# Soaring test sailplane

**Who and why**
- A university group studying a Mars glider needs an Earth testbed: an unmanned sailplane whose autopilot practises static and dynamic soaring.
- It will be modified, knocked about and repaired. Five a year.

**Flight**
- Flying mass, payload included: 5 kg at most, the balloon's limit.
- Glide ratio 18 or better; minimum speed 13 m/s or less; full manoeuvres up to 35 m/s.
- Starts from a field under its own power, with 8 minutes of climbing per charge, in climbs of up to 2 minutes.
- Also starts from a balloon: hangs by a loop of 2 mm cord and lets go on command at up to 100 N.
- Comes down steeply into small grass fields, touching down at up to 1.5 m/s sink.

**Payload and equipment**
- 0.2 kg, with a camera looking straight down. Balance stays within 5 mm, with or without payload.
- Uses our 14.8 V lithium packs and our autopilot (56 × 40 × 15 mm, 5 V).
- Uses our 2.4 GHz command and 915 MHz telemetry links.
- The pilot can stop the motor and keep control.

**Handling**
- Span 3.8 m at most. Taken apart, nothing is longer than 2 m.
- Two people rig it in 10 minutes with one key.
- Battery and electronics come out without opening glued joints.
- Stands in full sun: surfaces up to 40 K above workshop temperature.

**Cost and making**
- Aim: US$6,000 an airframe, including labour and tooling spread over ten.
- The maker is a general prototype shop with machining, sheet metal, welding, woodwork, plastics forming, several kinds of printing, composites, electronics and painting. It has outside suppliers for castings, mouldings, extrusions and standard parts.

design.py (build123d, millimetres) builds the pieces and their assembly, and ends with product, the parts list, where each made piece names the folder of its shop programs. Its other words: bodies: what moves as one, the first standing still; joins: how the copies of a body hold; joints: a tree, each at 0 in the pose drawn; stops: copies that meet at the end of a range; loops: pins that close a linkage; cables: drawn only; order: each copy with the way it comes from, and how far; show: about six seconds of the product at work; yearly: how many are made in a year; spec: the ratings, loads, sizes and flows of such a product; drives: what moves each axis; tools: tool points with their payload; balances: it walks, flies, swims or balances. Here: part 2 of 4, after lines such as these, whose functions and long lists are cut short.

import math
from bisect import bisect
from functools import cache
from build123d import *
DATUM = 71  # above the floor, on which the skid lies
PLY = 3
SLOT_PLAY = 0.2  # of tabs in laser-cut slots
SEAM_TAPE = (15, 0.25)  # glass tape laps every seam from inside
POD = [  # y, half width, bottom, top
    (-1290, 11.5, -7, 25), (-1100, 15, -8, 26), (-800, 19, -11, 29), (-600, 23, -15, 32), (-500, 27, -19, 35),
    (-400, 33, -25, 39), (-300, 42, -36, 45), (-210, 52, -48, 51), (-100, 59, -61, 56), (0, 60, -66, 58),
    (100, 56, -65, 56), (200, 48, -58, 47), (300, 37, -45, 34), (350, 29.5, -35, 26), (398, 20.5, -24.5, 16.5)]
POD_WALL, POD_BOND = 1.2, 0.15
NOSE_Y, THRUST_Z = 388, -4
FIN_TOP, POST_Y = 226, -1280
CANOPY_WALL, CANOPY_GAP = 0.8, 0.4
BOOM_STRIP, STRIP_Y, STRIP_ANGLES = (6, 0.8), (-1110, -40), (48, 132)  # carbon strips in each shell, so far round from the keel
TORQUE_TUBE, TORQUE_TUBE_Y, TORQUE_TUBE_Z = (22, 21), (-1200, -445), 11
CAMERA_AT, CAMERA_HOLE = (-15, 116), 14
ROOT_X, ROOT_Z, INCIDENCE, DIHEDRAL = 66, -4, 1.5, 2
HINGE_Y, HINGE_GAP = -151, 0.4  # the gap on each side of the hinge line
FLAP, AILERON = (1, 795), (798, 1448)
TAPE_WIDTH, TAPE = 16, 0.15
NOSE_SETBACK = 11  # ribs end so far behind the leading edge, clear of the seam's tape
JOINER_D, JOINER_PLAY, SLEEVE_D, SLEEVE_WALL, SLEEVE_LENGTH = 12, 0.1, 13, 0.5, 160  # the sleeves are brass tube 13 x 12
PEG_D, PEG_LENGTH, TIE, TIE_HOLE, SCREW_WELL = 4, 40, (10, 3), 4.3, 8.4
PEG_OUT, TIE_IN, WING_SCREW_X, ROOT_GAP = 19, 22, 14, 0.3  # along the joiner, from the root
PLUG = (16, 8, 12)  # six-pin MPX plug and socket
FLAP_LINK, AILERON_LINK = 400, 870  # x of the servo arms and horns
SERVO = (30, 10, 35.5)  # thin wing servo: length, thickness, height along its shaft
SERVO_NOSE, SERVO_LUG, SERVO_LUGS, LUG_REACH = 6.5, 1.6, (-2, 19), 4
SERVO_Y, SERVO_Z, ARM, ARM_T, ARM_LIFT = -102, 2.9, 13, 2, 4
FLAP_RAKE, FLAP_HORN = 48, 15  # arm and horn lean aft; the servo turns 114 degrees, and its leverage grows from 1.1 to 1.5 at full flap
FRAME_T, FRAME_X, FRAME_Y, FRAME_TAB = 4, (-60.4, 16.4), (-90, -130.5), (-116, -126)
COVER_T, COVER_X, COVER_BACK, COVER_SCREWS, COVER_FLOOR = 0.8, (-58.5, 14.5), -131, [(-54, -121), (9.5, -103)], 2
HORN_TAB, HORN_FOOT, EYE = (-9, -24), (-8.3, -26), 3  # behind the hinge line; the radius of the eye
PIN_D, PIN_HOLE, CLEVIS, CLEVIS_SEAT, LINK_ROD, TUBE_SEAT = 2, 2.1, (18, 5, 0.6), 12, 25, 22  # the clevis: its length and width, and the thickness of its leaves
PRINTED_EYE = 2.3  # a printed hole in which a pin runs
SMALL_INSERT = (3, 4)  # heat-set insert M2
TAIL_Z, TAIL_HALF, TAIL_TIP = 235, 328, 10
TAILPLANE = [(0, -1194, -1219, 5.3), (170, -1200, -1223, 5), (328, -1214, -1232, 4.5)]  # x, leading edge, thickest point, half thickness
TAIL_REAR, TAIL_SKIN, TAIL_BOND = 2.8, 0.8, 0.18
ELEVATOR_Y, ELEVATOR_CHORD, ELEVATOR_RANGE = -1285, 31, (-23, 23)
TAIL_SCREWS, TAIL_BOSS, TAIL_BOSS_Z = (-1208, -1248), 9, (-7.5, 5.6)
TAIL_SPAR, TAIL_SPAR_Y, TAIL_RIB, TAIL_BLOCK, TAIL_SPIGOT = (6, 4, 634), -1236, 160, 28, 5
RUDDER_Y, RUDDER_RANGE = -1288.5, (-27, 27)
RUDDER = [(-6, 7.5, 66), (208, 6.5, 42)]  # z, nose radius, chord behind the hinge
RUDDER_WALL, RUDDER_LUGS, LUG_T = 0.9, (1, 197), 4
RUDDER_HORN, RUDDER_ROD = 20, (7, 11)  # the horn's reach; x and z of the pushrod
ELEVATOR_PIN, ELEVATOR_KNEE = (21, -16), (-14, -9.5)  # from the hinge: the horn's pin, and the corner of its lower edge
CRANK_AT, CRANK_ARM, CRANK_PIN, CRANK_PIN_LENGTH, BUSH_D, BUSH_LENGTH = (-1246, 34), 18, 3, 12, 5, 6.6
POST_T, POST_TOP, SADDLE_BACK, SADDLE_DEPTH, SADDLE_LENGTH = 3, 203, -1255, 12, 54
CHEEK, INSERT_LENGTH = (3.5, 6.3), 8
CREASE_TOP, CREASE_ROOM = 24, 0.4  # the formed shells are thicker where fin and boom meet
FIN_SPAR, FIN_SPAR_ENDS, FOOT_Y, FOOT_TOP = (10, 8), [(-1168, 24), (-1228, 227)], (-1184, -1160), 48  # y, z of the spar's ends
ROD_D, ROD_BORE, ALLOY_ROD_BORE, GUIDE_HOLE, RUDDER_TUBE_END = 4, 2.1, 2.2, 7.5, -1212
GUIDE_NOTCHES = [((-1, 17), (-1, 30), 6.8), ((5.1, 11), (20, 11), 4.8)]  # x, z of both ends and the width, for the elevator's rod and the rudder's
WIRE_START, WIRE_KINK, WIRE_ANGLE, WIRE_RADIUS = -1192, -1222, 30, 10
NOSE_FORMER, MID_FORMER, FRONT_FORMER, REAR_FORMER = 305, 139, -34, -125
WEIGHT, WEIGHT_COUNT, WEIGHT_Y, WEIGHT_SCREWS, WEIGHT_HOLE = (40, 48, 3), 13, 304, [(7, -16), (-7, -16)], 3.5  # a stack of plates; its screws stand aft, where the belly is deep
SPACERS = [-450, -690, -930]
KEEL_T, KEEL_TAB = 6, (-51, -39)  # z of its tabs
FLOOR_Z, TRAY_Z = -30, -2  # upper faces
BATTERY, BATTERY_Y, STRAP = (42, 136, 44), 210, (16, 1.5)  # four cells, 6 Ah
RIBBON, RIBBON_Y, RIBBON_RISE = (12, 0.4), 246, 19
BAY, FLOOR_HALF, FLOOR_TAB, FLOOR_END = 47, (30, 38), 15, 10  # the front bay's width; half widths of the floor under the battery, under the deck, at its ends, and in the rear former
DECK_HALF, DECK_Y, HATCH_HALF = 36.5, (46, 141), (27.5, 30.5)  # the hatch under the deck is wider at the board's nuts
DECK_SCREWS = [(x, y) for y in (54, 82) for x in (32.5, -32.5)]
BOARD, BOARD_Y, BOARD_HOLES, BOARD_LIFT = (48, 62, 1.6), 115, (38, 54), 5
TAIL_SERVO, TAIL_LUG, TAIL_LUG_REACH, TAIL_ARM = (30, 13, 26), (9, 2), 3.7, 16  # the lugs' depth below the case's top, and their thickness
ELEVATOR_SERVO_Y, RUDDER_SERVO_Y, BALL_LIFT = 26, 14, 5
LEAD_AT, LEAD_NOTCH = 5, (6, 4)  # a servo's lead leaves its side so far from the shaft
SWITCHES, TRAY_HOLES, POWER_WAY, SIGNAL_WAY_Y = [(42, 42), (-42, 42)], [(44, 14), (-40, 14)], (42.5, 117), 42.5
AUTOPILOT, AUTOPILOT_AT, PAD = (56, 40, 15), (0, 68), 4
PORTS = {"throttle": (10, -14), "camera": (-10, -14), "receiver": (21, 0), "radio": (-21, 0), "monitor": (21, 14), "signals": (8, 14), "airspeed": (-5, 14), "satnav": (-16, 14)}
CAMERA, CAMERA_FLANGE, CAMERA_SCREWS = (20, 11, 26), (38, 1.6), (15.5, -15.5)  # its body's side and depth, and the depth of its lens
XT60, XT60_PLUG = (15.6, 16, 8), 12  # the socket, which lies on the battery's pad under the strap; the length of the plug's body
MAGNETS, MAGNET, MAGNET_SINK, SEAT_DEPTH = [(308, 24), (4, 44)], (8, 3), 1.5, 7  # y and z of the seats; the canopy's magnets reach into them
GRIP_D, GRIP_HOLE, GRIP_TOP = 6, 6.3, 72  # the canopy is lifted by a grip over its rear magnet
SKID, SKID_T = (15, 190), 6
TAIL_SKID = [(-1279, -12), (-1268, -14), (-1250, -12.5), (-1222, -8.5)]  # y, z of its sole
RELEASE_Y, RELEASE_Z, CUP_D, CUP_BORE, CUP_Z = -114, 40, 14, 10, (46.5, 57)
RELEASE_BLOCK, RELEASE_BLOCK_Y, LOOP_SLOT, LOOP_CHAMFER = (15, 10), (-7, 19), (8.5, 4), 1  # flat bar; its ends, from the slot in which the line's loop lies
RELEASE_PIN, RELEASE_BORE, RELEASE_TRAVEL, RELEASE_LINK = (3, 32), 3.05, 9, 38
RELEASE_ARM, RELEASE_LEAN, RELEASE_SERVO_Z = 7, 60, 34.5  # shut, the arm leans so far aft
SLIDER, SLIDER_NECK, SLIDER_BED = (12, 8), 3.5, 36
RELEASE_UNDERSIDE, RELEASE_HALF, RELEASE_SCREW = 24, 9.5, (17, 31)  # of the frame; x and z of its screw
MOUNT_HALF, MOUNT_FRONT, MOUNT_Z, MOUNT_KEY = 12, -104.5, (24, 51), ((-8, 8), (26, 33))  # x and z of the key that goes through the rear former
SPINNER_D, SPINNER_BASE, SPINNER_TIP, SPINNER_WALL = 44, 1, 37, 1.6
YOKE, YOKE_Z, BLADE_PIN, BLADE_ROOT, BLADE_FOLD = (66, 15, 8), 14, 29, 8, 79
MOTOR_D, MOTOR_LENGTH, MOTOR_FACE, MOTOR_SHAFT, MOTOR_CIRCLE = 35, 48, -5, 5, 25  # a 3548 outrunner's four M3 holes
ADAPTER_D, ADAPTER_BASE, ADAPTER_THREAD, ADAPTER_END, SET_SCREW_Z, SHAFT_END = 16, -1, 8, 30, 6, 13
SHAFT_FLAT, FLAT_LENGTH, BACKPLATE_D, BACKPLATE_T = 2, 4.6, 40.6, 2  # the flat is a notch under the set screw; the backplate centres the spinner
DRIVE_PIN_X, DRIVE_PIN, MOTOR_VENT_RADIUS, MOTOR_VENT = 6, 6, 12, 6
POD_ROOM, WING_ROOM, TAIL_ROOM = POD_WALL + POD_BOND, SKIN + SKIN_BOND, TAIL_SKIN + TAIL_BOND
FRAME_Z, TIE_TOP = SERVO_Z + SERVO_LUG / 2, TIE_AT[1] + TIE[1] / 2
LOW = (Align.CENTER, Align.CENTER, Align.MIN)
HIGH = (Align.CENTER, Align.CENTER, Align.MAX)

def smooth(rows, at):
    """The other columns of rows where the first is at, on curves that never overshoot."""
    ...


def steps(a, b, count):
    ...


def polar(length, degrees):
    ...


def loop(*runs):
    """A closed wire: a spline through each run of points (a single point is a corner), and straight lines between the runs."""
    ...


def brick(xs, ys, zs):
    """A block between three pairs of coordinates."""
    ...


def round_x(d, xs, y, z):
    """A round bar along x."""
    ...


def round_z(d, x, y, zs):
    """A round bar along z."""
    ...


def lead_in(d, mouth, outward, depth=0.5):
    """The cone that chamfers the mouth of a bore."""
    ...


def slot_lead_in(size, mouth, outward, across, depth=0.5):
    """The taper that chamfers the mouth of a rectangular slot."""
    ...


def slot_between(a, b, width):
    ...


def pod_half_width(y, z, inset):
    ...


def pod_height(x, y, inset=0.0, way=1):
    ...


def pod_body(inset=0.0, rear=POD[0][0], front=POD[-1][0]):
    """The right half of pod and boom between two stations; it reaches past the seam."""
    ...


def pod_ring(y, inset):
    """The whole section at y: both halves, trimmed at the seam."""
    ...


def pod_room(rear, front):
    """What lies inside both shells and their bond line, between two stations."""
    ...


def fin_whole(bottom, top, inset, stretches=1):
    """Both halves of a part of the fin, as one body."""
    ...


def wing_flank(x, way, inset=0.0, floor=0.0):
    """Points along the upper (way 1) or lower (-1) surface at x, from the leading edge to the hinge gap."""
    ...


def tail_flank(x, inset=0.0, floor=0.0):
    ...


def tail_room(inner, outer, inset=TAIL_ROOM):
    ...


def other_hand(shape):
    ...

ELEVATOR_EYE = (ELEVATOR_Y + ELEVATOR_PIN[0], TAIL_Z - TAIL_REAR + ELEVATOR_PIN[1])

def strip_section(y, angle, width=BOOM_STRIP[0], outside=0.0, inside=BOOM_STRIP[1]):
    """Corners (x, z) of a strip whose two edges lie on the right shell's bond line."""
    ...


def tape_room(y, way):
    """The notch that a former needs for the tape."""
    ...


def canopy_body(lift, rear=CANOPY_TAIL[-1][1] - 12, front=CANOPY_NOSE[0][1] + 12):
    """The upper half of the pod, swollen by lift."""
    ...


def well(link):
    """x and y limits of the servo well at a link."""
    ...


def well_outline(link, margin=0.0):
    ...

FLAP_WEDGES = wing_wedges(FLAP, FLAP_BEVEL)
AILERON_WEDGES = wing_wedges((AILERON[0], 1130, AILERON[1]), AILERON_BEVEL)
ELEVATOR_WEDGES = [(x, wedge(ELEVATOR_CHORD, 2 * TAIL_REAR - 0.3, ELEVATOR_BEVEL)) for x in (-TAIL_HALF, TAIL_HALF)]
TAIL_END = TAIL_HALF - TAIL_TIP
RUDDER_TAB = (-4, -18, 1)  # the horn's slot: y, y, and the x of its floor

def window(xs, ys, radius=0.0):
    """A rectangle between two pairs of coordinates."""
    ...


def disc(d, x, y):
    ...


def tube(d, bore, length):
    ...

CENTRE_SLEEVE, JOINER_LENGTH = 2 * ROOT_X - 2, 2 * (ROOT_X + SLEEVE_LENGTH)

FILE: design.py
def make_joiner():
    with BuildPart() as joiner:
        Cylinder((JOINER_D - JOINER_PLAY) / 2, JOINER_LENGTH, align=LOW)
        chamfer(joiner.edges().filter_by(GeomType.CIRCLE), 1)
    return joiner.part


def make_wing_tie():
    """Runs through the fuselage and into both roots, which it holds together."""
    with BuildPart() as tie:
        with BuildSketch():
            SlotOverall(2 * (ROOT_X + TIE_IN), TIE[0])
            with GridLocations(2 * (ROOT_X + WING_SCREW_X), 0, 2, 1):
                Circle(TIE_HOLE / 2, mode=Mode.SUBTRACT)
        extrude(amount=TIE[1] / 2, both=True)
    return tie.part


SERVO_LUG_HOLES = [(-ARM_LIFT - SERVO[2] - LUG_REACH, SERVO_Y - x) for x in SERVO_LUGS]


def make_servo_frame():
    """Lies in the notches of two ribs, with inserts for the screws of servo and cover; x runs from the servo's arm, y is the wing's."""
    with BuildPart() as frame:
        with BuildSketch():
            add(window(FRAME_X, FRAME_Y, 1.5))
            add(window((FRAME_X[0] - PLY - 0.1, FRAME_X[1] + PLY + 0.1), FRAME_TAB))
            add(window((-ARM_LIFT - SERVO[2] - 0.25, 4), (SERVO_Y + SERVO_NOSE + 0.25, SERVO_Y + SERVO_NOSE - SERVO[0] - 0.25)), mode=Mode.SUBTRACT)
            with Locations(*SERVO_LUG_HOLES, *COVER_SCREWS):
                Circle(SMALL_INSERT[0] / 2, mode=Mode.SUBTRACT)
        extrude(amount=FRAME_T / 2, both=True)
        chamfer(frame.edges().filter_by(GeomType.CIRCLE).filter_by(lambda edge: edge.is_closed), 0.3)
    return frame.part


def servo_cover(link, slot):
    """Flush with the lower skin; its two hollow posts stand on the servo frame."""
    def above_skin(inset, top):
        runs = [wing_flank(x, -1, inset) for x in well(link)[0]]
        return Solid.make_loft([loop(run, [(run[0][0], run[-1][1], top)], [(run[0][0], run[0][1], top)]) for run in runs], True)

    posts = [round_z(6.6, link + x, y, (-15, 15)) for x, y in COVER_SCREWS]
    with BuildPart() as cover:
        add(above_skin(0, FRAME_Z))
        extrude(well_outline(link, 0.25), amount=15, both=True, mode=Mode.INTERSECT)
        add(above_skin(COVER_T, 10).cut(*posts), mode=Mode.SUBTRACT)
        for x, y in COVER_SCREWS:
            add([round_z(4.7, link + x, y, (-15, FRAME_Z - COVER_FLOOR)), round_z(2.5, link + x, y, (0, 15))], mode=Mode.SUBTRACT)
        extrude(window((link - 3.6, link + 3.6), slot, 1.5), amount=15, both=True, mode=Mode.SUBTRACT)
    return cover.part


@cache
def make_right_flap_cover():
    return servo_cover(FLAP_LINK, (-88, COVER_BACK - 5))


@cache
def make_right_aileron_cover():
    return servo_cover(AILERON_LINK, (-88, -115))


def make_left_flap_cover():
    return other_hand(make_right_flap_cover())


def make_left_aileron_cover():
    return other_hand(make_right_aileron_cover())



def tangent(point, centre, radius, way):
    """Where a line from point touches the circle, on its left (way 1) or right (-1)."""
    reach = Vector(point) - Vector(centre)
    angle = math.degrees(math.atan2(reach.Y, reach.X) - way * math.acos(radius / reach.length))
    return Vector(centre) + Vector(polar(radius, angle))


def horn(foot, tab, eye):
    """A horn with a tab for the slot, two shoulders at the first two points of foot, and an eye; a third point is a knee in its lower edge."""
    ends = tangent(foot[0], eye, EYE, 1), tangent(foot[-1], eye, EYE, -1)
    with BuildPart() as part:
        with BuildSketch():
            with BuildLine():
                Polyline(ends[0], foot[0], *tab, *foot[1:], ends[1])
                TangentArc(ends[1], ends[0], tangent=ends[1] - Vector(foot[-1]))
            make_face()
            with Locations(eye):
                Circle(PIN_HOLE / 2, mode=Mode.SUBTRACT)
        extrude(amount=ARM_T / 2, both=True)
    return part.part


def surface_horn(wedges, link, eye, *knee):
    (x0, inner), (x1, outer) = wedges[:2]
    (y0, z0), (y1, z1) = [[a + (b - a) * (link - x0) / (x1 - x0) for a, b in zip(inner[k], outer[k])] for k in (-3, -2)]
    tops = [(y, z0 + (z1 - z0) * (y - y0) / (y1 - y0) - 0.1) for y in HORN_TAB]
    return horn([*[(y, 0) for y in HORN_FOOT], *knee], [(HORN_TAB[0], 0), *tops, (HORN_TAB[1], 0)], eye)


ELEVATOR_LEAN = 4  # of its flat underside
FLAP_EYE, AILERON_EYE = polar(FLAP_HORN, -90 - FLAP_RAKE), (0, -ARM)
ELEVATOR_HORN_EYE = polar(math.hypot(*ELEVATOR_PIN), math.degrees(math.atan2(ELEVATOR_PIN[1], ELEVATOR_PIN[0])) + ELEVATOR_LEAN)
RUDDER_EYE = (0, -RUDDER_HORN)


def make_flap_horn():
    return surface_horn(FLAP_WEDGES, FLAP_LINK, FLAP_EYE)


def make_aileron_horn():
    return surface_horn(AILERON_WEDGES, AILERON_LINK, AILERON_EYE)


def make_elevator_horn():
    return surface_horn(ELEVATOR_WEDGES, 0, ELEVATOR_HORN_EYE, ELEVATOR_KNEE)


def make_rudder_horn():
    """x is the aircraft's y from the hinge line; it stands out toward -y."""
    front, back, floor = RUDDER_TAB
    return horn([(front, -RUDDER[0][1]), (back, -RUDDER[0][1])], [(front, -floor), (back, -floor)], RUDDER_EYE)


CRANK_EYES = [(0, -CRANK_ARM), (-CRANK_ARM, 0)]


def make_crank():
    with BuildPart() as crank:
        with BuildSketch():
            Circle(BUSH_D / 2 + 3)
            for eye in CRANK_EYES:
                SlotCenterPoint(Vector(eye) / 2, eye, 2 * EYE)
            with Locations(*CRANK_EYES):
                Circle(PIN_HOLE / 2, mode=Mode.SUBTRACT)
            Circle(BUSH_D / 2, mode=Mode.SUBTRACT)
        extrude(amount=ARM_T / 2, both=True)
    return crank.part


BUSH_COLLAR, BUSH_SEAT, BUSH_BORE = 7, BUSH_D - 0.04, CRANK_PIN + 0.05


def make_crank_bush():
    with BuildPart() as bush:
        Cylinder(BUSH_SEAT / 2, BUSH_LENGTH)
        with Locations((0, 0, -ARM_T / 2)):
            Cylinder(BUSH_COLLAR / 2, (BUSH_LENGTH - ARM_T) / 2, align=HIGH)
        chamfer(bush.edges().sort_by(Axis.Z)[-1], 0.3)
        Hole(BUSH_BORE / 2)
    return bush.part


def hinge_tape(length):
    """Aramid tape under the hinge gap."""
    half = TAPE_WIDTH / 2
    with BuildPart() as tape:
        with BuildSketch(Plane.YZ):
            line = [(-half, 0), (HINGE_GAP, 0), (half, -0.16)]
            Polygon(*[(y, z - TAPE) for y, z in line], *line[::-1], align=None)
        extrude(amount=length / 2, both=True)
    return tape.part


def make_flap_hinge():
    return hinge_tape(FLAP[1] - FLAP[0] - 6)


def make_aileron_hinge():
    return hinge_tape(AILERON[1] - AILERON[0] - 6)


def make_elevator_hinge():
    return hinge_tape(2 * TAIL_END - 6)


WIRE_RUN = (RUDDER_HORN - RUDDER_ROD[0]) / math.tan(math.radians(WIRE_ANGLE))
WIRE_CORNERS = [(0, 0), (0, WIRE_KINK - WIRE_START), (RUDDER_HORN - RUDDER_ROD[0], WIRE_KINK - WIRE_START - WIRE_RUN), (RUDDER_HORN - RUDDER_ROD[0], RUDDER_Y + CLEVIS_SEAT - WIRE_START)]
WIRE_THREAD = 10


def make_rudder_wire():
    """Cranked end of the rudder's pushrod, which leaves the boom on the right."""
    with BuildPart() as wire:
        with BuildLine() as path:
            FilletPolyline(*WIRE_CORNERS, radius=WIRE_RADIUS)
        with BuildSketch(Plane.XZ):
            Circle(PIN_D / 2)
        sweep(path=path.line)
    return wire.part


# ---------------------------------------------------------------- inside tailplane and fin

TAIL_WEB = (PLY, 2 * (TAIL_REAR - TAIL_ROOM), 2 * (TAIL_END - TAIL_SPIGOT) - 1)
TAIL_WEB_Y = ELEVATOR_Y + HINGE_GAP + PLY


def make_tailplane_block():
    """Joins spar and skins; the screws bear on its two posts, whose lower ends locate it in the saddle."""
    with BuildPart() as block:
        add(tail_room(-TAIL_BLOCK / 2, TAIL_BLOCK / 2) & brick((-50, 50), (TAIL_WEB_Y + 0.1, TAILPLANE[0][1] - NOSE_SETBACK), (-10, 10)))
        add([brick((side * 6, side * 20), (TAIL_SCREWS[1] - 8, POST_Y - 10), (-10, 10)) for side in (1, -1)], mode=Mode.SUBTRACT)
        add([round_z(TAIL_BOSS, 0, y, TAIL_BOSS_Z) for y in TAIL_SCREWS])
        chamfer(block.edges().group_by(Axis.Z)[0], 0.5)
        add([round_z(4.4, 0, y, (-10, 10)) for y in TAIL_SCREWS] + [round_x(TAIL_SPAR[0] + 0.2, (-50, 50), TAIL_SPAR_Y, 0)], mode=Mode.SUBTRACT)
    return block.part


def make_tailplane_rib():
    with BuildPart() as rib:
        add(tail_room(TAIL_RIB - 2, TAIL_RIB + 2) & brick((0, TAIL_HALF), (TAIL_WEB_Y + 0.1, tail_flank(TAIL_RIB)[0][1] - NOSE_SETBACK), (-10, 10)))
        add(round_x(TAIL_SPAR[0] + 0.15, (0, TAIL_HALF), TAIL_SPAR_Y, 0), mode=Mode.SUBTRACT)
    return rib.part


def make_tailplane_spar():
    return tube(*TAIL_SPAR)


def make_tailplane_web():
    with BuildPart() as web:
        Box(TAIL_WEB[2], *TAIL_WEB[:2])
    return web.part


SADDLE_SEAT = TAIL_Z + TAIL_BOSS_Z[0]
SADDLE_POCKET, SADDLE_SLOT = TAIL_BOSS + 0.3, TAIL_BOSS + 1  # the rear post stands in a round pocket, the front one in a lengthwise slot
SPAR_FOOT, SPAR_HEAD = (Vector(0, *end) for end in FIN_SPAR_ENDS)
FIN_SPAR_PLACE, FIN_SPAR_LENGTH = Location(Plane(SPAR_FOOT, x_dir=(1, 0, 0), z_dir=SPAR_HEAD - SPAR_FOOT)), round((SPAR_HEAD - SPAR_FOOT).length)


def make_fin_spar():
    """Carries the saddle on the foot; its head is bedded in elastic glue, so that the fin's skins can grow."""
    return tube(*FIN_SPAR, FIN_SPAR_LENGTH)


def fin_spar_socket():
    return FIN_SPAR_PLACE * round_z(FIN_SPAR[0] + 0.2, 0, 0, (-6, FIN_SPAR_LENGTH + 0.5))


def fin_room(top, stretches=1):
    """What lies inside the fin and its bond line, from the boom's middle up."""
    return fin_whole(TORQUE_TUBE_Z + 5, CREASE_TOP, POD_ROOM + CREASE_ROOM) + fin_whole(CREASE_TOP, top, POD_ROOM, stretches)


def make_fin_foot():
    """Fills boom and fin where they meet, so that the section keeps its shape, and joins the fin's spar to the torque tube."""
    rear, front = FOOT_Y
    with BuildPart() as foot:
        add(pod_room(rear, front))
        add(fin_room(FOOT_TOP, 3) & brick((-20, 20), FOOT_Y, (0, FIN_TOP)))
        with BuildSketch(Plane.XZ.offset(-front - 1)):
            add([disc(TORQUE_TUBE[0] + 0.2, 0, TORQUE_TUBE_Z), tape_room(rear, -1)])
        extrude(amount=front - rear + 2, mode=Mode.SUBTRACT)
        add(fin_spar_socket(), mode=Mode.SUBTRACT)
    return foot.part


def make_tail_saddle():
    """Closes the fin's top; its cradle is as wide as the tailplane's block, which it keeps from rocking."""
    with BuildPart() as saddle:
        add(fin_whole(FIN_TOP - SADDLE_DEPTH, FIN_TOP + 1, POD_ROOM))
        add(fin_whole(FIN_TOP + 0.15, TAIL_Z - 1.5, 0))
        extrude(Pos(0, 0, FIN_TOP + 0.15) * window((-TAIL_BLOCK / 2, TAIL_BLOCK / 2), (SADDLE_BACK - 1, SADDLE_BACK + SADDLE_LENGTH), 6), amount=6, dir=(0, 0, 1))
        add(brick((-20, 20), (SADDLE_BACK, POST_Y - 20), (0, 300)), mode=Mode.SUBTRACT)
        add(Pos(0, 0, TAIL_Z) * tail_room(-TAIL_BLOCK, TAIL_BLOCK, -0.15), mode=Mode.SUBTRACT)
        with BuildSketch(Plane.XY.offset(SADDLE_SEAT)):
            with Locations((0, TAIL_SCREWS[0])):
                SlotOverall(SADDLE_SLOT, SADDLE_POCKET, rotation=90)
            with Locations((0, TAIL_SCREWS[1])):
                Circle(SADDLE_POCKET / 2)
        extrude(amount=TAIL_Z - SADDLE_SEAT, mode=Mode.SUBTRACT)
        for y in TAIL_SCREWS:
            add([round_z(5, 0, y, (0, TAIL_Z)), lead_in(5, (0, y, SADDLE_SEAT), (0, 0, 1), 0.4)], mode=Mode.SUBTRACT)
        add(fin_spar_socket(), mode=Mode.SUBTRACT)
    return saddle.part


def make_fin_post():
    """Closes fin and boom; it has the rudder's two lugs, and the cheeks between which the crank turns; with the rudder off, crank and clevises are inspected through its lowest slot."""
    y, z = CRANK_AT
    with BuildPart() as post:
        add(fin_room(POST_TOP) & brick((-20, 20), (POST_Y, POST_Y + POST_T), (0, 300)))
        add(pod_room(POST_Y, POST_Y + POST_T))
        for side in (1, -1):
            add([brick((side * CHEEK[0], side * CHEEK[1]), (POST_Y + 1, y), (z - 5, z + 5)), round_x(12, (side * CHEEK[0], side * CHEEK[1]), y, z)])
        for lug in RUDDER_LUGS:
            heights = (lug - LUG_T / 2, lug + LUG_T / 2)
            add([brick((-2.5, 2.5), (POST_Y + 1, RUDDER_Y), heights), round_z(7, 0, RUDDER_Y, heights)])
            add(round_z(PRINTED_EYE, 0, RUDDER_Y, heights), mode=Mode.SUBTRACT)
        add([round_x(CRANK_PIN + 0.1, (-10, 10), y, z), lead_in(CRANK_PIN + 0.1, (CHEEK[1], y, z), (1, 0, 0))], mode=Mode.SUBTRACT)
        with BuildSketch(Plane.XZ.offset(-POST_Y + 1)):
            with Locations(*[(0, height) for height in (70, 115, 160)]):
                SlotOverall(34, 5, rotation=90)
            with Locations((0, z - 6)):
                SlotOverall(38, 6, rotation=90)
        extrude(amount=-POST_T - 4, mode=Mode.SUBTRACT)
    return post.part


# ---------------------------------------------------------------- formers and trays
# Formers are drawn flat with x across and y up; trays with the aircraft's x and y.

ARM_Z = TRAY_Z + TAIL_LUG[0] + ARM_LIFT
ELEVATOR_ROD_Z = ARM_Z + BALL_LIFT
TAIL_LUG_HOLES = (-SERVO_NOSE - TAIL_LUG_REACH, TAIL_SERVO[0] - SERVO_NOSE + TAIL_LUG_REACH)
ELEVATOR_SERVO = Pos(-TAIL_ARM, ELEVATOR_SERVO_Y, ARM_Z - ARM_LIFT) * Rot(0, 0, -90)
RUDDER_SERVO = Pos(RUDDER_ROD[0] + TAIL_ARM, RUDDER_SERVO_Y, ARM_Z - ARM_LIFT) * Rot(0, 0, 90)
TRAY_TABS = {MID_FORMER: (35, 46), FRONT_FORMER: (12, 26)}  # x from, to
NUT_HOLE, SMALL_NUT_HOLE = 4.2, 3.1  # for pronged nuts M3 and M2


def narrow_face(y):
    """That of a former's two faces at which the fuselage is smaller."""
    return min((y - PLY / 2, y + PLY / 2), key=lambda station: smooth(POD, station)[0])


def former_outline(y):
    return Face(loop(*[[(x, z) for x, _, z in run] for run in pod_ring(narrow_face(y), POD_ROOM)]))


def slot(xs, top):
    """Room for a tab of plywood whose upper face is at top."""
    xs = sorted(xs)
    return window((xs[0] - SLOT_PLAY / 2, xs[1] + SLOT_PLAY / 2), (top - PLY - SLOT_PLAY / 2, top + SLOT_PLAY / 2))


def rod_guides(y):
    """Holes that guide the two pushrods, centred on the range through which each swings."""
    aft = (RUDDER_SERVO_Y - y) / (RUDDER_SERVO_Y - CRANK_AT[0])
    return [disc(GUIDE_HOLE, -1.4 * (1 - aft), ELEVATOR_ROD_Z + 1.3 * aft), disc(GUIDE_HOLE, RUDDER_ROD[0] + 1.4 - 2.5 * aft, RUDDER_ROD[1])]


def strip_notches(y):
    return [Face(Wire.make_polygon([(side * p.X, p.Y) for p in strip_section(narrow_face(y), angle, BOOM_STRIP[0] + 3, 2, BOOM_STRIP[1] + 0.3)])) for angle in STRIP_ANGLES for side in (1, -1)]


def keel_openings(reach):
    """The slot for the keel's tab, and a way for the cooling air on each side of it."""
    low, high = KEEL_TAB
    return [window((-(KEEL_T + SLOT_PLAY) / 2, (KEEL_T + SLOT_PLAY) / 2), (low - SLOT_PLAY / 2, high + SLOT_PLAY / 2)), *[window((side * 11, side * reach), KEEL_TAB, 5) for side in (1, -1)]]


def former(y, openings, top=None):
    """With top: a lower former that ends under the tray, with a tab into it on each side."""
    with BuildPart() as part:
        with BuildSketch():
            add(former_outline(y))
            if top is not None:
                add(window((-70, 70), (top - PLY, 70)), mode=Mode.SUBTRACT)
                add([window([side * x for x in TRAY_TABS[y]], (top - PLY - 1, top)) for side in (1, -1)])
            add([*openings, tape_room(narrow_face(y), -1)], mode=Mode.SUBTRACT)
        extrude(amount=PLY / 2, both=True)
    return part.part


def make_nose_former():
    """Open at the top, so that weight and motor slide out aft; the magnet seat closes it."""
    half = WEIGHT[0] / 2 + 1.5
    ways = window((-30, 30), (-18, -6), 3)  # for the motor's leads and its cooling air
    return former(NOSE_FORMER, [window((-70, 70), (MAGNETS[0][1] - SEAT_DEPTH, 70)), window((-half, half), (FLOOR_Z, 70)), ways,
                                window((-FLOOR_TAB - SLOT_PLAY, FLOOR_TAB + SLOT_PLAY), (FLOOR_Z - PLY, 0))])


def make_nose_weight():
    """The stack trims the balance point to about 85 behind the root's leading edge, 37 % of the mean chord; each plate moves it 3.5, and plates come out as payload goes in."""
    with BuildPart() as weight:
        with BuildSketch():
            RectangleRounded(*WEIGHT[:2], 2)
            with Locations(*WEIGHT_SCREWS):
                Circle(WEIGHT_HOLE / 2, mode=Mode.SUBTRACT)
        extrude(amount=WEIGHT[2] / 2, both=True)
    return weight.part


def make_mid_former():
    """Its upper bar is the battery's rear stop."""
    return former(MID_FORMER, [window((-FLOOR_HALF[0] - 5, FLOOR_HALF[0] + 5), (FLOOR_Z - PLY, -12), 4), *keel_openings(25)], TRAY_Z)


def make_front_former():
    tabs = [slot([side * x for x in TRAY_TABS[FRONT_FORMER]], TRAY_Z) for side in (1, -1)]
    leads = [window((side * 22, side * 46), (4, 18), 5) for side in (1, -1)]
    half = RELEASE_HALF + 0.5
    release = [window((-ARM_LIFT - TAIL_SERVO[2] - 0.5, half), (RELEASE_UNDERSIDE - 0.2, RELEASE_SERVO_Z + TAIL_SERVO[1] / 2 + 0.5)),
               window((-half, half), (RELEASE_SERVO_Z, SOCKET_Z[1] + 0.5)), disc(NUT_HOLE, *RELEASE_SCREW)]  # the release slides out through here with its servo
    return former(FRONT_FORMER, [*tabs, slot((-FLOOR_TAB, FLOOR_TAB), FLOOR_Z), *release, window((-42, 42), (-25, -10), 6), *keel_openings(30), *leads, *rod_guides(FRONT_FORMER)])


def make_rear_former():
    """The floor's end locates it."""
    key = window(*[(low - SLOT_PLAY / 2, high + SLOT_PLAY / 2) for low, high in MOUNT_KEY])
    air = [window((-42, 42), (-24, 2), 12), window((-20, 20), (-50, -39), 5)]
    return former(REAR_FORMER, [key, slot((-FLOOR_END, FLOOR_END), FLOOR_Z), *air, *rod_guides(REAR_FORMER), *strip_notches(REAR_FORMER)])


def boom_spacer(y):
    """Bonds the torque tube to the shells."""
    return former(y, [disc(TORQUE_TUBE[0] + 0.3, 0, TORQUE_TUBE_Z), tape_room(narrow_face(y), 1), *strip_notches(y)])


def make_front_spacer():
    return boom_spacer(SPACERS[0])


def make_middle_spacer():
    return boom_spacer(SPACERS[1])


def make_rear_spacer():
    return boom_spacer(SPACERS[2])


ROD_GUIDES = [*SPACERS, TORQUE_TUBE_Y[0] + PLY / 2]


def make_rod_guide():
    """In the torque tube, under each spacer and at its end; with the tube's wall, its notches keep both pushrods from buckling."""
    with BuildPart() as guide:
        with BuildSketch():
            add(disc(TORQUE_TUBE[1] - 0.3, 0, TORQUE_TUBE_Z))
            add([slot_between(*notch) for notch in GUIDE_NOTCHES], mode=Mode.SUBTRACT)
        extrude(amount=PLY / 2, both=True)
    return guide.part


def make_keel():
    rear, front, top = FRONT_FORMER + PLY / 2, MID_FORMER - PLY / 2, FLOOR_Z - PLY
    with BuildPart() as keel:
        with BuildSketch():
            add(Face(loop([(y, pod_height(KEEL_T / 2, y, POD_ROOM + SEAM_TAPE[1] + 0.05, -1)) for y in steps(rear, front, 8)], [(front, top)], [(rear, top)])))
            add(window((rear - PLY, front + PLY), KEEL_TAB))
        extrude(amount=KEEL_T / 2, both=True)
    return keel.part


def both_sides(right):
    """A face from the runs of its right half."""
    return Face(loop(*right, *[[(-x, y) for x, y in run[::-1]] for run in right[::-1]]))


FLOOR_NUTS = [(x, WEIGHT_Y + y) for x, y in WEIGHT_SCREWS] + [(CAMERA_AT[0], CAMERA_AT[1] + y) for y in CAMERA_SCREWS]


def make_floor():
    """Carries nose weight, battery, motor controller, regulator and camera."""
    (narrow, wide), shoulder = FLOOR_HALF, MID_FORMER - PLY / 2
    corners = [(FLOOR_END, REAR_FORMER - PLY / 2), (FLOOR_END, REAR_FORMER + PLY / 2), (FLOOR_TAB, REAR_FORMER + PLY / 2), (FLOOR_TAB, DECK_Y[0] - 20), (wide, DECK_Y[0] + 10),
               (wide, shoulder), (narrow, shoulder), (narrow, BATTERY_Y + 30), (WEIGHT[0] / 2 + 2, NOSE_FORMER - 16), (FLOOR_TAB, NOSE_FORMER - 4), (FLOOR_TAB, WEIGHT_Y + WEIGHT[1] / 2)]
    with BuildPart() as floor:
        with BuildSketch():
            add(both_sides([[corner] for corner in corners]))
            with Locations(*[(side * (BATTERY[0] + STRAP[1]) / 2, BATTERY_Y) for side in (1, -1)]):
                Rectangle(PLY, STRAP[0] + SLOT_PLAY, mode=Mode.SUBTRACT)
            with Locations((0, BATTERY_Y - 38), (0, BATTERY_Y + 38)):
                RectangleRounded(22, 42, 6, mode=Mode.SUBTRACT)
            with Locations(CAMERA_AT):
                RectangleRounded(CAMERA[0] + 0.6, CAMERA[0] + 0.6, 2, mode=Mode.SUBTRACT)
            add([disc(NUT_HOLE, *place) for place in FLOOR_NUTS], mode=Mode.SUBTRACT)
        extrude(amount=PLY / 2, both=True)
    return floor.part


def servo_cutout(place, hole):
    """The opening for an upright servo's case with the notch for its lead, and the holes of its two nuts."""
    level = Pos(0, 0, -place.position.Z) * place
    case = window((-SERVO_NOSE - 0.2, TAIL_SERVO[0] - SERVO_NOSE + 0.2), (-TAIL_SERVO[1] / 2 - 0.2, TAIL_SERVO[1] / 2 + 0.2))
    notch = window((LEAD_AT - LEAD_NOTCH[0] / 2, LEAD_AT + LEAD_NOTCH[0] / 2), (0, -TAIL_SERVO[1] / 2 - LEAD_NOTCH[1]), 1.5)
    return [level * face for face in (case, notch, *[disc(hole, x, 0) for x in TAIL_LUG_HOLES])]


def make_servo_tray():
    """Bonded to both shells; open under the deck and over the front bay."""
    rear, front = FRONT_FORMER + PLY / 2, NOSE_FORMER - PLY / 2
    (narrow, wide), step = HATCH_HALF, BOARD_Y - BOARD[0] / 2
    with BuildPart() as tray:
        with BuildSketch():
            add(both_sides([[(pod_half_width(y, TRAY_Z - PLY / 2, POD_ROOM + 0.03), y) for y in steps(rear, front, 12)]]))
            for side in (1, -1):
                add(window([side * x for x in TRAY_TABS[FRONT_FORMER]], (rear - PLY, rear)))
                add(slot([side * x for x in TRAY_TABS[MID_FORMER]], MID_FORMER + PLY / 2), mode=Mode.SUBTRACT)
                with Locations((side * POWER_WAY[0], POWER_WAY[1])):
                    RectangleRounded(10.5, 32, 3, mode=Mode.SUBTRACT)
            add([window((-BAY / 2, BAY / 2), (step, front + 5)), window((-narrow, narrow), (DECK_Y[0] + 4, BOARD_Y), 3), window((-wide, wide), (step, MID_FORMER - PLY / 2), 2),
                 window((-7, 13), (SIGNAL_WAY_Y - 3.5, step), 3)], mode=Mode.SUBTRACT)
            add(servo_cutout(ELEVATOR_SERVO, SMALL_NUT_HOLE) + servo_cutout(RUDDER_SERVO, SMALL_NUT_HOLE), mode=Mode.SUBTRACT)
            add([disc(NUT_HOLE, *place) for place in DECK_SCREWS] + [disc(6.2, *place) for place in SWITCHES], mode=Mode.SUBTRACT)
            with Locations(*TRAY_HOLES):
                SlotOverall(32, 14, rotation=90, mode=Mode.SUBTRACT)
        extrude(amount=PLY / 2, both=True)
    return tray.part


BOARD_SCREWS = [(x * BOARD_HOLES[1] / 2, BOARD_Y + y * BOARD_HOLES[0] / 2) for y in (-1, 1) for x in (1, -1)]  # the board lies across the deck


def make_deck():
    """The avionics tray, which lifts out with autopilot and servo board."""
    with BuildPart() as deck:
        with BuildSketch():
            add(window((-DECK_HALF, DECK_HALF), DECK_Y, 4))
            add([disc(3.4, *place) for place in DECK_SCREWS] + [disc(2.8, *place) for place in BOARD_SCREWS], mode=Mode.SUBTRACT)
            with Locations((0, BOARD_Y)):
                SlotOverall(44, 26, mode=Mode.SUBTRACT)
        extrude(amount=PLY / 2, both=True)
    return deck.part


def make_skid():
    keel = [(y, pod_height(0, y, way=-1) - 0.15) for y in steps(*SKID, 6)]
    sole = [(keel[-1][0], keel[-1][1] - 2.5), (150, -67), (100, -70), (60, -DATUM), (35, -70.5), (keel[0][0], keel[0][1] - 2.5)]
    with BuildPart() as skid:
        with BuildSketch():
            add(Face(loop(keel, [(y, smooth(sole[::-1], y)[0]) for y in steps(SKID[1], SKID[0], 8)])))
        extrude(amount=SKID_T / 2, both=True)
    return skid.part


def make_tail_skid():
    """Wears in place of the boom's seam, and keeps the rudder 7 off the ground."""
    (rear, _), (front, _) = TAIL_SKID[0], TAIL_SKID[-1]
    boom = pod_body(-POD_BOND, POD[0][0], front + 12)
    with BuildPart() as skid:
        with BuildSketch(Plane.YZ):
            add(Face(loop([(y, smooth(TAIL_SKID, y)[0]) for y in steps(rear, front, 8)], [(front, 0)], [(rear, 0)])))
        extrude(amount=SKID_T / 2, both=True)
        add([boom & brick((0, 20), (POD[0][0], 0), (-20, 40)), other_hand(boom) & brick((-20, 0), (POD[0][0], 0), (-20, 40))], mode=Mode.SUBTRACT)
    return skid.part


def make_servo_board():
    """Servo rail: fused branches, smoothing and the headers of all servos."""
    with BuildPart() as board:
        with BuildSketch():
            RectangleRounded(*BOARD[:2], 3)
            with GridLocations(*BOARD_HOLES, 2, 2):
                Circle(1.35, mode=Mode.SUBTRACT)
        extrude(amount=BOARD[2])
    return board.part

def make_autopilot_pad():
    with BuildPart() as pad:
        with BuildSketch():
            RectangleRounded(AUTOPILOT[0] - 4, AUTOPILOT[1] - 4, 4)
            RectangleRounded(AUTOPILOT[0] - 22, AUTOPILOT[1] - 22, 4, mode=Mode.SUBTRACT)
        extrude(amount=PAD / 2, both=True)
    return pad.part


def make_plug_pad():
    """Stuck to the battery, whose soft pouch it keeps from the plug."""
    with BuildPart() as pad:
        with BuildSketch():
            add(window((-XT60[0] / 2 - PAD, XT60[0] / 2 + PAD), (-XT60[1] - PAD, XT60_PLUG + PAD), 4))
        extrude(amount=PAD / 2, both=True)
    return pad.part


# ---------------------------------------------------------------- canopy catch and line release

def magnet_pocket(y, z):
    """A pocket in a seat, deep enough for its own magnet and the tip of the canopy's, with a lead-in."""
    return [round_z(MAGNET[0] + 0.2, 0, y, (z - MAGNET_SINK - MAGNET[1], z + 1)), lead_in(MAGNET[0] + 0.2, (0, y, z), (0, 0, 1), 0.7)]


def make_magnet_seat():
    y, z = MAGNETS[0]
    with BuildPart() as seat:
        add(pod_room(y - 7, y + 7) & brick((-40, 40), (y - 8, y + 8), (z - SEAT_DEPTH, z)))
        add(magnet_pocket(y, z), mode=Mode.SUBTRACT)
    return seat.part


def canopy_lug(y, z):
    with BuildPart() as lug:
        with BuildSketch(Plane.XY.offset(z + 0.1)):
            with Locations((0, y)):
                RectangleRounded(18, MAGNET[0] + 4, 4)
        extrude(amount=20)
        add(canopy_body(CANOPY_GAP - POD_BOND, y - 10, y + 10), mode=Mode.INTERSECT)
        add([round_z(MAGNET[0] + 0.2, 0, y, (z - 1, z - MAGNET_SINK + MAGNET[1])), lead_in(MAGNET[0] + 0.2, (0, y, z + 0.1), (0, 0, -1), 0.3)], mode=Mode.SUBTRACT)
    return lug.part


def make_front_canopy_lug():
    return canopy_lug(*MAGNETS[0])


def make_rear_canopy_lug():
    """With the waisted grip that stands up through the canopy."""
    y, z = MAGNETS[1]
    radius, back = GRIP_D / 2, pod_height(0, y)
    with BuildPart() as lug:
        add(canopy_lug(y, z))
        with BuildSketch(Plane.XZ.offset(-y)):
            with BuildLine():
                Polyline((radius, GRIP_TOP - 2), (radius, GRIP_TOP - 0.5), (radius - 0.5, GRIP_TOP), (0, GRIP_TOP), (0, back - 2), (radius, back - 2), (radius, back + 2))
                ThreePointArc((radius, back + 2), (radius - 1, (back + GRIP_TOP) / 2), (radius, GRIP_TOP - 2))
            make_face()
        revolve(axis=Axis((0, y, 0), (0, 0, 1)))
    return lug.part


SLIDER_BACK = RELEASE_Y + RELEASE_BLOCK_Y[1]
RELEASE_EYE = SLIDER_BACK + SLIDER[1] + SLIDER_NECK
ARM_UP, ARM_AFT = polar(RELEASE_ARM, RELEASE_LEAN)
RELEASE_SERVO_Y = RELEASE_EYE + math.sqrt(RELEASE_LINK ** 2 - (RELEASE_Z - RELEASE_SERVO_Z - ARM_UP) ** 2) + ARM_AFT
RELEASE_SERVO = Location(Plane((-ARM_LIFT, RELEASE_SERVO_Y, RELEASE_SERVO_Z), x_dir=(0, -1, 0), z_dir=(1, 0, 0)))  # it lies on its side
SOCKET_Z = (RELEASE_Z - RELEASE_BLOCK[1] / 2 - 2, RELEASE_Z + RELEASE_BLOCK[1] / 2 + 2)


def release_block_room(play, ys):
    """The block's section with play all round, and a lead-in at the first of ys."""
    width, height = (side + 2 * play for side in RELEASE_BLOCK)
    return [brick((-width / 2, width / 2), ys, (RELEASE_Z - height / 2, RELEASE_Z + height / 2)),
            slot_lead_in((width, height), (0, ys[0], RELEASE_Z), (0, ys[0] - ys[1], 0), (1, 0, 0), 0.6)]


def make_release_block():
    """About the middle of its slot, where the line's loop goes round the greased pin. One bore guides the pin over 17 and carries its tip, so both stay in line however the formers are bonded."""
    with BuildPart() as block:
        add(brick((-RELEASE_BLOCK[0] / 2, RELEASE_BLOCK[0] / 2), RELEASE_BLOCK_Y, (-RELEASE_BLOCK[1] / 2, RELEASE_BLOCK[1] / 2)))
        with BuildSketch():
            SlotOverall(*LOOP_SLOT)
        extrude(amount=RELEASE_BLOCK[1], both=True, mode=Mode.SUBTRACT)
        chamfer(block.faces().sort_by(Axis.Z)[-1].inner_wires()[0].edges(), LOOP_CHAMFER)
        with Locations(Plane.XZ):
            Cylinder(RELEASE_BORE / 2, 4 * RELEASE_BLOCK_Y[1], mode=Mode.SUBTRACT)
    return block.part


def make_release_mount():
    """Keyed and bonded to the rear former; the block slides in under its roof, which takes the line's pull. It holds the cup, and drains it."""
    back = REAR_FORMER + PLY / 2
    with BuildPart() as mount:
        add(brick((-MOUNT_HALF, MOUNT_HALF), (back, MOUNT_FRONT), MOUNT_Z))
        chamfer(mount.edges().filter_by(Axis.Z).group_by(Axis.Y)[-1], 2)
        add(brick(MOUNT_KEY[0], (back - PLY, back), MOUNT_KEY[1]))
        add([round_z(CUP_D + 0.2, 0, RELEASE_Y, CUP_Z), lead_in(CUP_D + 0.2, (0, RELEASE_Y, MOUNT_Z[1]), (0, 0, 1))], mode=Mode.SUBTRACT)
        add([round_z(CUP_BORE, 0, RELEASE_Y, (RELEASE_Z, CUP_Z[1])), round_z(4, 0, RELEASE_Y, (MOUNT_Z[0], RELEASE_Z))], mode=Mode.SUBTRACT)
        add(release_block_room(0.25, (MOUNT_FRONT, back - 1)), mode=Mode.SUBTRACT)
    return mount.part


def make_release_frame():
    """Holds servo, slider and block as one unit, which slides into the mount and is screwed to the front former; its nose holds the canopy's rear magnet."""
    half, face, bottom, top = SLIDER[0] / 2 + 0.25, FRONT_FORMER + PLY / 2, RELEASE_UNDERSIDE, RELEASE_SERVO_Z - TAIL_SERVO[1] / 2 - 0.2
    stop, end, lug_x = SLIDER_BACK + SLIDER[1] + RELEASE_TRAVEL, MOUNT_FRONT + 2, TAIL_LUG[1] - TAIL_LUG[0] - ARM_LIFT
    (magnet_y, magnet_z), (screw_x, screw_z), posts = MAGNETS[1], RELEASE_SCREW, [RELEASE_SERVO_Y - hole for hole in TAIL_LUG_HOLES]
    post = TAIL_LUG_REACH - 0.2
    with BuildPart() as frame:
        add([brick((lug_x, RELEASE_HALF), (stop, posts[0] + post), (bottom, top)), brick((half, RELEASE_HALF), (stop, face), (bottom, SLIDER_BED))])
        add([brick((lug_x, -ARM_LIFT), (y - post, y + post), (bottom, RELEASE_SERVO_Z + post)) for y in posts])
        add([round_x(SMALL_INSERT[0], (lug_x, -ARM_LIFT), y, RELEASE_SERVO_Z) for y in posts], mode=Mode.SUBTRACT)
        with BuildSketch(Plane.YZ):
            Polygon((stop + 2, bottom), (stop + 2, SOCKET_Z[1]), (end, SOCKET_Z[1]), (end, SOCKET_Z[0]), (stop - 10, SOCKET_Z[0]), (stop - 2, bottom), align=None)
        extrude(amount=RELEASE_HALF, both=True)
        add([brick((-half, half), (stop + 0.05, SLIDER_BACK), (SLIDER_BED, SOCKET_Z[1])), brick((-3.5, 3.5), (stop, stop + 2), (SLIDER_BED, SOCKET_Z[1]))], mode=Mode.SUBTRACT)
        add(release_block_room(0.1, (end, SLIDER_BACK)), mode=Mode.SUBTRACT)
        with BuildSketch(Plane.XZ.offset(-face)):
            add(window((0, screw_x + 6), (bottom, screw_z + 5), 2))
            add(disc(3.6, screw_x, screw_z), mode=Mode.SUBTRACT)
        extrude(amount=-PLY)
        with BuildSketch(Plane.YZ):
            Polygon((face, bottom), (face + 6, bottom), (magnet_y + 6.5, magnet_z - SEAT_DEPTH), (magnet_y + 6.5, magnet_z), (magnet_y - 7, magnet_z), (face, bottom + SEAT_DEPTH), align=None)
        extrude(amount=6.5, both=True)
        add(magnet_pocket(magnet_y, magnet_z), mode=Mode.SUBTRACT)
    return frame.part


def make_release_slider():
    """About its eye; it carries the pin, and stops on the block and on the frame."""
    with BuildPart() as slider:
        add(brick((-SLIDER[0] / 2, SLIDER[0] / 2), (-SLIDER_NECK, -SLIDER_NECK - SLIDER[1]), (SLIDER_BED + 0.25 - RELEASE_Z, 4)))
        with BuildSketch(Plane.YZ):
            SlotCenterPoint((-SLIDER_NECK, 0), (0, 0), 2 * EYE)
            Circle(PRINTED_EYE / 2, mode=Mode.SUBTRACT)
        extrude(amount=ARM_T / 2, both=True)
        add(Solid.make_cylinder(RELEASE_PIN[0] / 2 + 0.05, 10, Plane((0, -SLIDER_NECK - 1, 0), z_dir=(0, -1, 0))), mode=Mode.SUBTRACT)
    return slider.part


def make_release_cup():
    """The balloon line's loop goes down through it into the block's slot."""
    with BuildPart() as cup:
        add(tube(CUP_D, CUP_BORE, CUP_Z[1] - CUP_Z[0]))
        chamfer(cup.edges().group_by(Axis.Z)[-1], 0.5)
    return cup.part


# ---------------------------------------------------------------- propeller hub and motor mount

MOTOR_SCREWS = [polar(MOTOR_CIRCLE / 2, 45 + 90 * k) for k in range(4)]
YOKE_FLOOR, YOKE_SLOT = BLADE_PIN - YOKE[2] / 2 - 0.5, BLADE_ROOT + 0.2
ADAPTER_SHANK, ADAPTER_RELIEF, ADAPTER_TAPPED, ADAPTER_DRILLED = ADAPTER_THREAD - 0.04, (15.5, 17.5, 6.2), 7, 9
ADAPTER_SHOULDER, BACKPLATE_TOP, DRIVE_PIN_HOLE = YOKE_Z - YOKE[2] / 2, SPINNER_BASE + BACKPLATE_T, DRIVE_PIN / 2 + 0.1


def make_motor_bulkhead():
    with BuildPart() as bulkhead:
        with BuildSketch():
            add(Pos(0, -THRUST_Z) * former_outline(NOSE_Y + MOTOR_FACE + PLY / 2))
            Circle(5, mode=Mode.SUBTRACT)
            with Locations(*MOTOR_SCREWS):
                Circle(1.7, mode=Mode.SUBTRACT)
            with PolarLocations(MOTOR_VENT_RADIUS, 4):
                Circle(MOTOR_VENT / 2, mode=Mode.SUBTRACT)  # cooling air
        extrude(amount=PLY / 2, both=True)
    return bulkhead.part


def make_propeller_adapter():
    """Sits on the motor's shaft, where a set screw stands in the notch, so that it can't pull off; the yoke is clamped on its shank and driven by a pin."""
    low, high, root = ADAPTER_RELIEF
    point = math.tan(math.radians(31))
    with BuildPart() as adapter:
        with BuildSketch(Plane.XZ):
            Polygon((MOTOR_SHAFT / 2, ADAPTER_BASE), (ADAPTER_D / 2, ADAPTER_BASE), (ADAPTER_D / 2, SPINNER_BASE), (BACKPLATE_D / 2, SPINNER_BASE), (BACKPLATE_D / 2, BACKPLATE_TOP - 0.5),
                    (BACKPLATE_D / 2 - 0.5, BACKPLATE_TOP), (ADAPTER_D / 2, BACKPLATE_TOP), (ADAPTER_D / 2, ADAPTER_SHOULDER), (ADAPTER_SHANK / 2, ADAPTER_SHOULDER),
                    (ADAPTER_SHANK / 2, low), (root / 2, low), (root / 2, high), (ADAPTER_THREAD / 2, high), (ADAPTER_THREAD / 2, ADAPTER_END - 0.8), (ADAPTER_THREAD / 2 - 0.8, ADAPTER_END),
                    (1.5, ADAPTER_END), (1.5, ADAPTER_END - ADAPTER_TAPPED), (1.25, ADAPTER_END - ADAPTER_TAPPED), (1.25, ADAPTER_END - ADAPTER_DRILLED), (0, ADAPTER_END - ADAPTER_DRILLED - 1.25 * point),
                    (0, SHAFT_END + 1 + 2.4 * point), (2.4, SHAFT_END + 1), (2.4, SHAFT_END + 0.4), (MOTOR_SHAFT / 2, SHAFT_END + 0.4), align=None)
        revolve(axis=Axis.Z)
        with Locations(Plane.XZ * Pos(0, SET_SCREW_Z)):
            Cylinder(2, ADAPTER_D, align=LOW, mode=Mode.SUBTRACT)
        with Locations((DRIVE_PIN_X, 0, ADAPTER_SHOULDER)):
            Hole(PIN_HOLE / 2, DRIVE_PIN_HOLE)
    return adapter.part


def make_yoke():
    with BuildPart() as yoke:
        with BuildSketch(Plane.XZ):
            SlotOverall(YOKE[0], YOKE[2])
            with GridLocations(2 * BLADE_PIN, 0, 2, 1):
                Circle(1.55, mode=Mode.SUBTRACT)
        extrude(amount=YOKE[1] / 2, both=True)
        add([brick((side * YOKE_FLOOR, side * YOKE[0]), (-YOKE_SLOT / 2, YOKE_SLOT / 2), (-10, 10)) for side in (1, -1)], mode=Mode.SUBTRACT)
        Hole(ADAPTER_THREAD / 2)
        with Locations((DRIVE_PIN_X, 0, -YOKE[2] / 2)):
            Cylinder(PIN_HOLE / 2, DRIVE_PIN_HOLE, align=LOW, mode=Mode.SUBTRACT)
    return yoke.part



def make_motor_stator():
    """Outrunner 3548; its face is z = 0."""
    with BuildPart() as stator:
        Cylinder(MOTOR_D / 2, 7, align=HIGH)
        Cylinder(6, 12, align=HIGH)
        with Locations((0, 0, -11)):
            Cylinder(13.5, MOTOR_LENGTH - 18, align=HIGH)
        with PolarLocations(12, 12):
            with Locations((0, 0, -11)):
                Box(7, 1.5, MOTOR_LENGTH - 18, align=HIGH, mode=Mode.SUBTRACT)
        with Locations((MOTOR_D / 2, 0)):
            Box(7, 10, 5, align=HIGH)  # where the three leads leave
        with PolarLocations(MOTOR_VENT_RADIUS, 4):
            Hole(MOTOR_VENT / 2, 7)
        Hole(MOTOR_SHAFT / 2 + 0.03)
        with Locations(*MOTOR_SCREWS):
            Hole(1.5, 6.5)
    return stator.part


def make_motor_rotor():
    reach = SHAFT_END - MOTOR_FACE
    with BuildPart() as rotor:
        with BuildSketch(Plane.XZ):
            Polygon((0, reach), (0, -MOTOR_LENGTH), (MOTOR_D / 2 - 3, -MOTOR_LENGTH), (MOTOR_D / 2, 3 - MOTOR_LENGTH), (MOTOR_D / 2, -8), (14, -8), (14, 4 - MOTOR_LENGTH),
                    (5, 4 - MOTOR_LENGTH), (5, 6.9 - MOTOR_LENGTH), (MOTOR_SHAFT / 2 - 0.01, 6.9 - MOTOR_LENGTH), (MOTOR_SHAFT / 2 - 0.01, reach - 0.4), (MOTOR_SHAFT / 2 - 0.4, reach), align=None)
        revolve(axis=Axis.Z)
        with Locations((0, 0, -MOTOR_LENGTH)):
            with PolarLocations(9.5, 6):
                Cylinder(3, 9, mode=Mode.SUBTRACT)
        add(brick((-3, 3), (-SHAFT_FLAT, -3), [SET_SCREW_Z - MOTOR_FACE + way * FLAT_LENGTH / 2 for way in (1, -1)]), mode=Mode.SUBTRACT)
    return rotor.part


def servo_case(size):
    """The shaft is the z axis, the case's top z = 0; the body lies toward +x."""
    with BuildPart() as case:
        with BuildSketch():
            add(window((-SERVO_NOSE, size[0] - SERVO_NOSE), (-size[1] / 2, size[1] / 2), 1))
        extrude(amount=-size[2])
        Cylinder(4.5, 1.5, align=LOW)
        with Locations((0, 0, 1.5)):
            Hole(2.55, 5.5)
    return case.part


def make_wing_servo():
    with BuildPart() as servo:
        add(servo_case(SERVO))
        with BuildSketch(Plane.XZ):
            with Locations(*[(x, -SERVO[2] - LUG_REACH) for x in SERVO_LUGS]):
                SlotCenterPoint((0, LUG_REACH), (0, 0), 6)
                Circle(1.2, mode=Mode.SUBTRACT)
        extrude(amount=SERVO_LUG / 2, both=True)
    return servo.part


def make_pod_servo():
    with BuildPart() as servo:
        add(servo_case(TAIL_SERVO))
        with BuildSketch(Plane.XY.offset(-TAIL_LUG[0])):
            add(window((TAIL_LUG_HOLES[0] - 2.6, TAIL_LUG_HOLES[1] + 2.6), (-5, 5), 2))
            add([disc(2.4, x, 0) for x in TAIL_LUG_HOLES], mode=Mode.SUBTRACT)
        extrude(amount=TAIL_LUG[1])
    return servo.part


def servo_output(reach):
    """Splined shaft with the arm and its screw; the arm points along x."""
    with BuildPart() as output:
        add([round_z(5, 0, 0, (-3.95, 2)), round_z(7, 0, 0, (1.7, ARM_LIFT)), round_z(4.5, 0, 0, (ARM_LIFT, ARM_LIFT + 2.4))])
        with BuildSketch(Plane.XY.offset(ARM_LIFT)):
            Circle(4)
            Polygon((0, -3.9), (reach, -2.7), (reach, 2.7), (0, 3.9), align=None)
            add(disc(5.5, reach, 0))
            add(disc(PIN_HOLE, reach, 0), mode=Mode.SUBTRACT)
        extrude(amount=ARM_T / 2, both=True)
    return output.part


def make_wing_servo_arm():
    return servo_output(ARM)


def make_pod_servo_arm():
    return servo_output(TAIL_ARM)


def make_release_servo_arm():
    return servo_output(RELEASE_ARM)


def link_thread():
    return round_x(2, (CLEVIS[0] - 7.5, CLEVIS[0] + 1), 0, 0)


def make_clevis():
    """M2 clevis of spring steel, which is prised open to hook its pin, the z axis, into an eye."""
    length, width, leaf = CLEVIS
    gap = ARM_T + 0.3
    with BuildPart() as clevis:
        with BuildSketch():
            add(disc(width, 0, 0))
            add(window((0, 11), (-width / 2, width / 2)))
        extrude(amount=gap / 2 + leaf, both=True)
        add(round_x(4.2, (10, length), 0, 0))
        add([brick((-5, 9), (-5, 5), (-gap / 2, gap / 2)), link_thread()], mode=Mode.SUBTRACT)
        Cylinder(PIN_D / 2, gap + leaf)
    return clevis.part


def make_ball_link():
    with BuildPart() as link:
        Cylinder(3.7, 3)
        add([round_x(4.2, (6, CLEVIS[0]), 0, 0), round_x(2.8, (3, 7), 0, 0)])
        add(link_thread(), mode=Mode.SUBTRACT)
        Sphere(2.45, mode=Mode.SUBTRACT)
    return link.part


BALL_TOP = 1.9


def make_link_ball():
    foot = ARM_T / 2 - BALL_LIFT
    with BuildPart() as ball:
        Sphere(2.4)
        add(brick((-5, 5), (-5, 5), (BALL_TOP, 5)), mode=Mode.SUBTRACT)
        add(Solid.make_cone(2.4, 1.4, -1.7 - foot, Plane((0, 0, foot))))
        Hole(PIN_HOLE / 2)
    return ball.part


LINK_TUBE_LENGTH, PUSHROD_LENGTH = ELEVATOR_EYE[1] - CRANK_AT[1] - 2 * TUBE_SEAT, ELEVATOR_SERVO_Y - CRANK_AT[0] - 2 * TUBE_SEAT


def make_elevator_link_tube():
    return tube(ROD_D, ALLOY_ROD_BORE, LINK_TUBE_LENGTH)


def make_elevator_pushrod():
    """Aluminium, like the link in the fin: the two shrink nearly as the carbon-stiffened airframe does, so that 30 K moves the elevator by one degree."""
    return tube(ROD_D, ALLOY_ROD_BORE, PUSHROD_LENGTH)


def make_rudder_pushrod():
    return tube(ROD_D, ROD_BORE, RUDDER_SERVO_Y - TUBE_SEAT - RUDDER_TUBE_END)


PLUG_PINS = [(x, y) for x in (-4, 0, 4) for y in (-1.8, 1.8)]


def plug_body():
    """Keyed by two bevelled corners."""
    with BuildPart() as body:
        Box(*PLUG, align=LOW)
        chamfer(body.edges().filter_by(Axis.Z).group_by(Axis.X)[-1], 1.5)
    return body.part


def make_wing_plug():
    with BuildPart() as plug:
        add(plug_body())
        with Locations(*PLUG_PINS):
            Cylinder(0.75, 5, align=HIGH)
    return plug.part


def make_wing_socket():
    with BuildPart() as socket:
        add(plug_body())
        with Locations(*PLUG_PINS):
            Cylinder(0.85, 6, align=LOW, mode=Mode.SUBTRACT)
    return socket.part


def boxed(width, length, height, radius=2.0, sockets=()):
    """A cased unit that stands on z = 0; sockets: (x, y, width, length) of its connectors, which face up."""
    with BuildPart() as unit:
        with BuildSketch():
            RectangleRounded(width, length, radius)
        extrude(amount=height)
        chamfer(unit.edges().group_by(Axis.Z)[-1], 0.8)
        for x, y, across, along in sockets:
            with Locations((x, y, height)):
                Box(across, along, 3, align=HIGH, mode=Mode.SUBTRACT)
    return unit.part


BATTERY_LEAD = (10, BATTERY[1] / 2 - 12, BATTERY[2] + 4.5)  # where the leads leave


def make_battery():
    x, y, z = BATTERY_LEAD
    with BuildPart() as battery:
        Box(*BATTERY, align=LOW)
        fillet(battery.edges(), 2.5)
        add(brick((x - 6, x + 6), (y, y + 8), (BATTERY[2], z + 4)))
    return battery.part


def make_battery_strap():
    """Round floor, battery and socket."""
    width, thickness = STRAP
    right = [(BATTERY[0] / 2, -PLY), (BATTERY[0] / 2, BATTERY[2]), (XT60[0] / 2, BATTERY[2] + PAD + XT60[2])]
    held = Wire.make_polygon(right + [(-x, z) for x, z in right[::-1]])
    with BuildPart() as strap:
        with BuildSketch(Plane.XZ):
            add(Face(held.offset_2d(thickness), [held]))
        extrude(amount=width / 2, both=True)
    return strap.part


def make_battery_ribbon():
    """Stuck to both flanks of the battery, which is lifted out by it."""
    (width, thickness), half, top = RIBBON, BATTERY[0] / 2 + 0.05, BATTERY[2] + RIBBON_RISE
    with BuildPart() as ribbon:
        with BuildSketch(Plane.XZ):
            add(window((-half - thickness, half + thickness), (-top, top + thickness), RIBBON_RISE + thickness))
            add([window((-half, half), (-top, top), RIBBON_RISE), window((-2 * half, 2 * half), (-2 * top, 5))], mode=Mode.SUBTRACT)
        extrude(amount=width / 2, both=True)
    return ribbon.part


def make_autopilot():
    return boxed(*AUTOPILOT, 5, [(*place, 12 if name == "signals" else 8, 4) for name, place in PORTS.items()])


def make_receiver():
    return boxed(11, 40, 18, 2, [(0, 12, 4, 8)])


def make_telemetry_radio():
    return boxed(10, 44, 20, 2, [(0, 12, 4, 8)])


def make_satnav_unit():
    with BuildPart() as unit:
        add(boxed(20, 26, 5, 2, [(3, -9, 7, 3)]))
        with Locations((0, 3, 5)):
            Box(18, 18, 4, align=LOW)  # patch aerial
    return unit.part
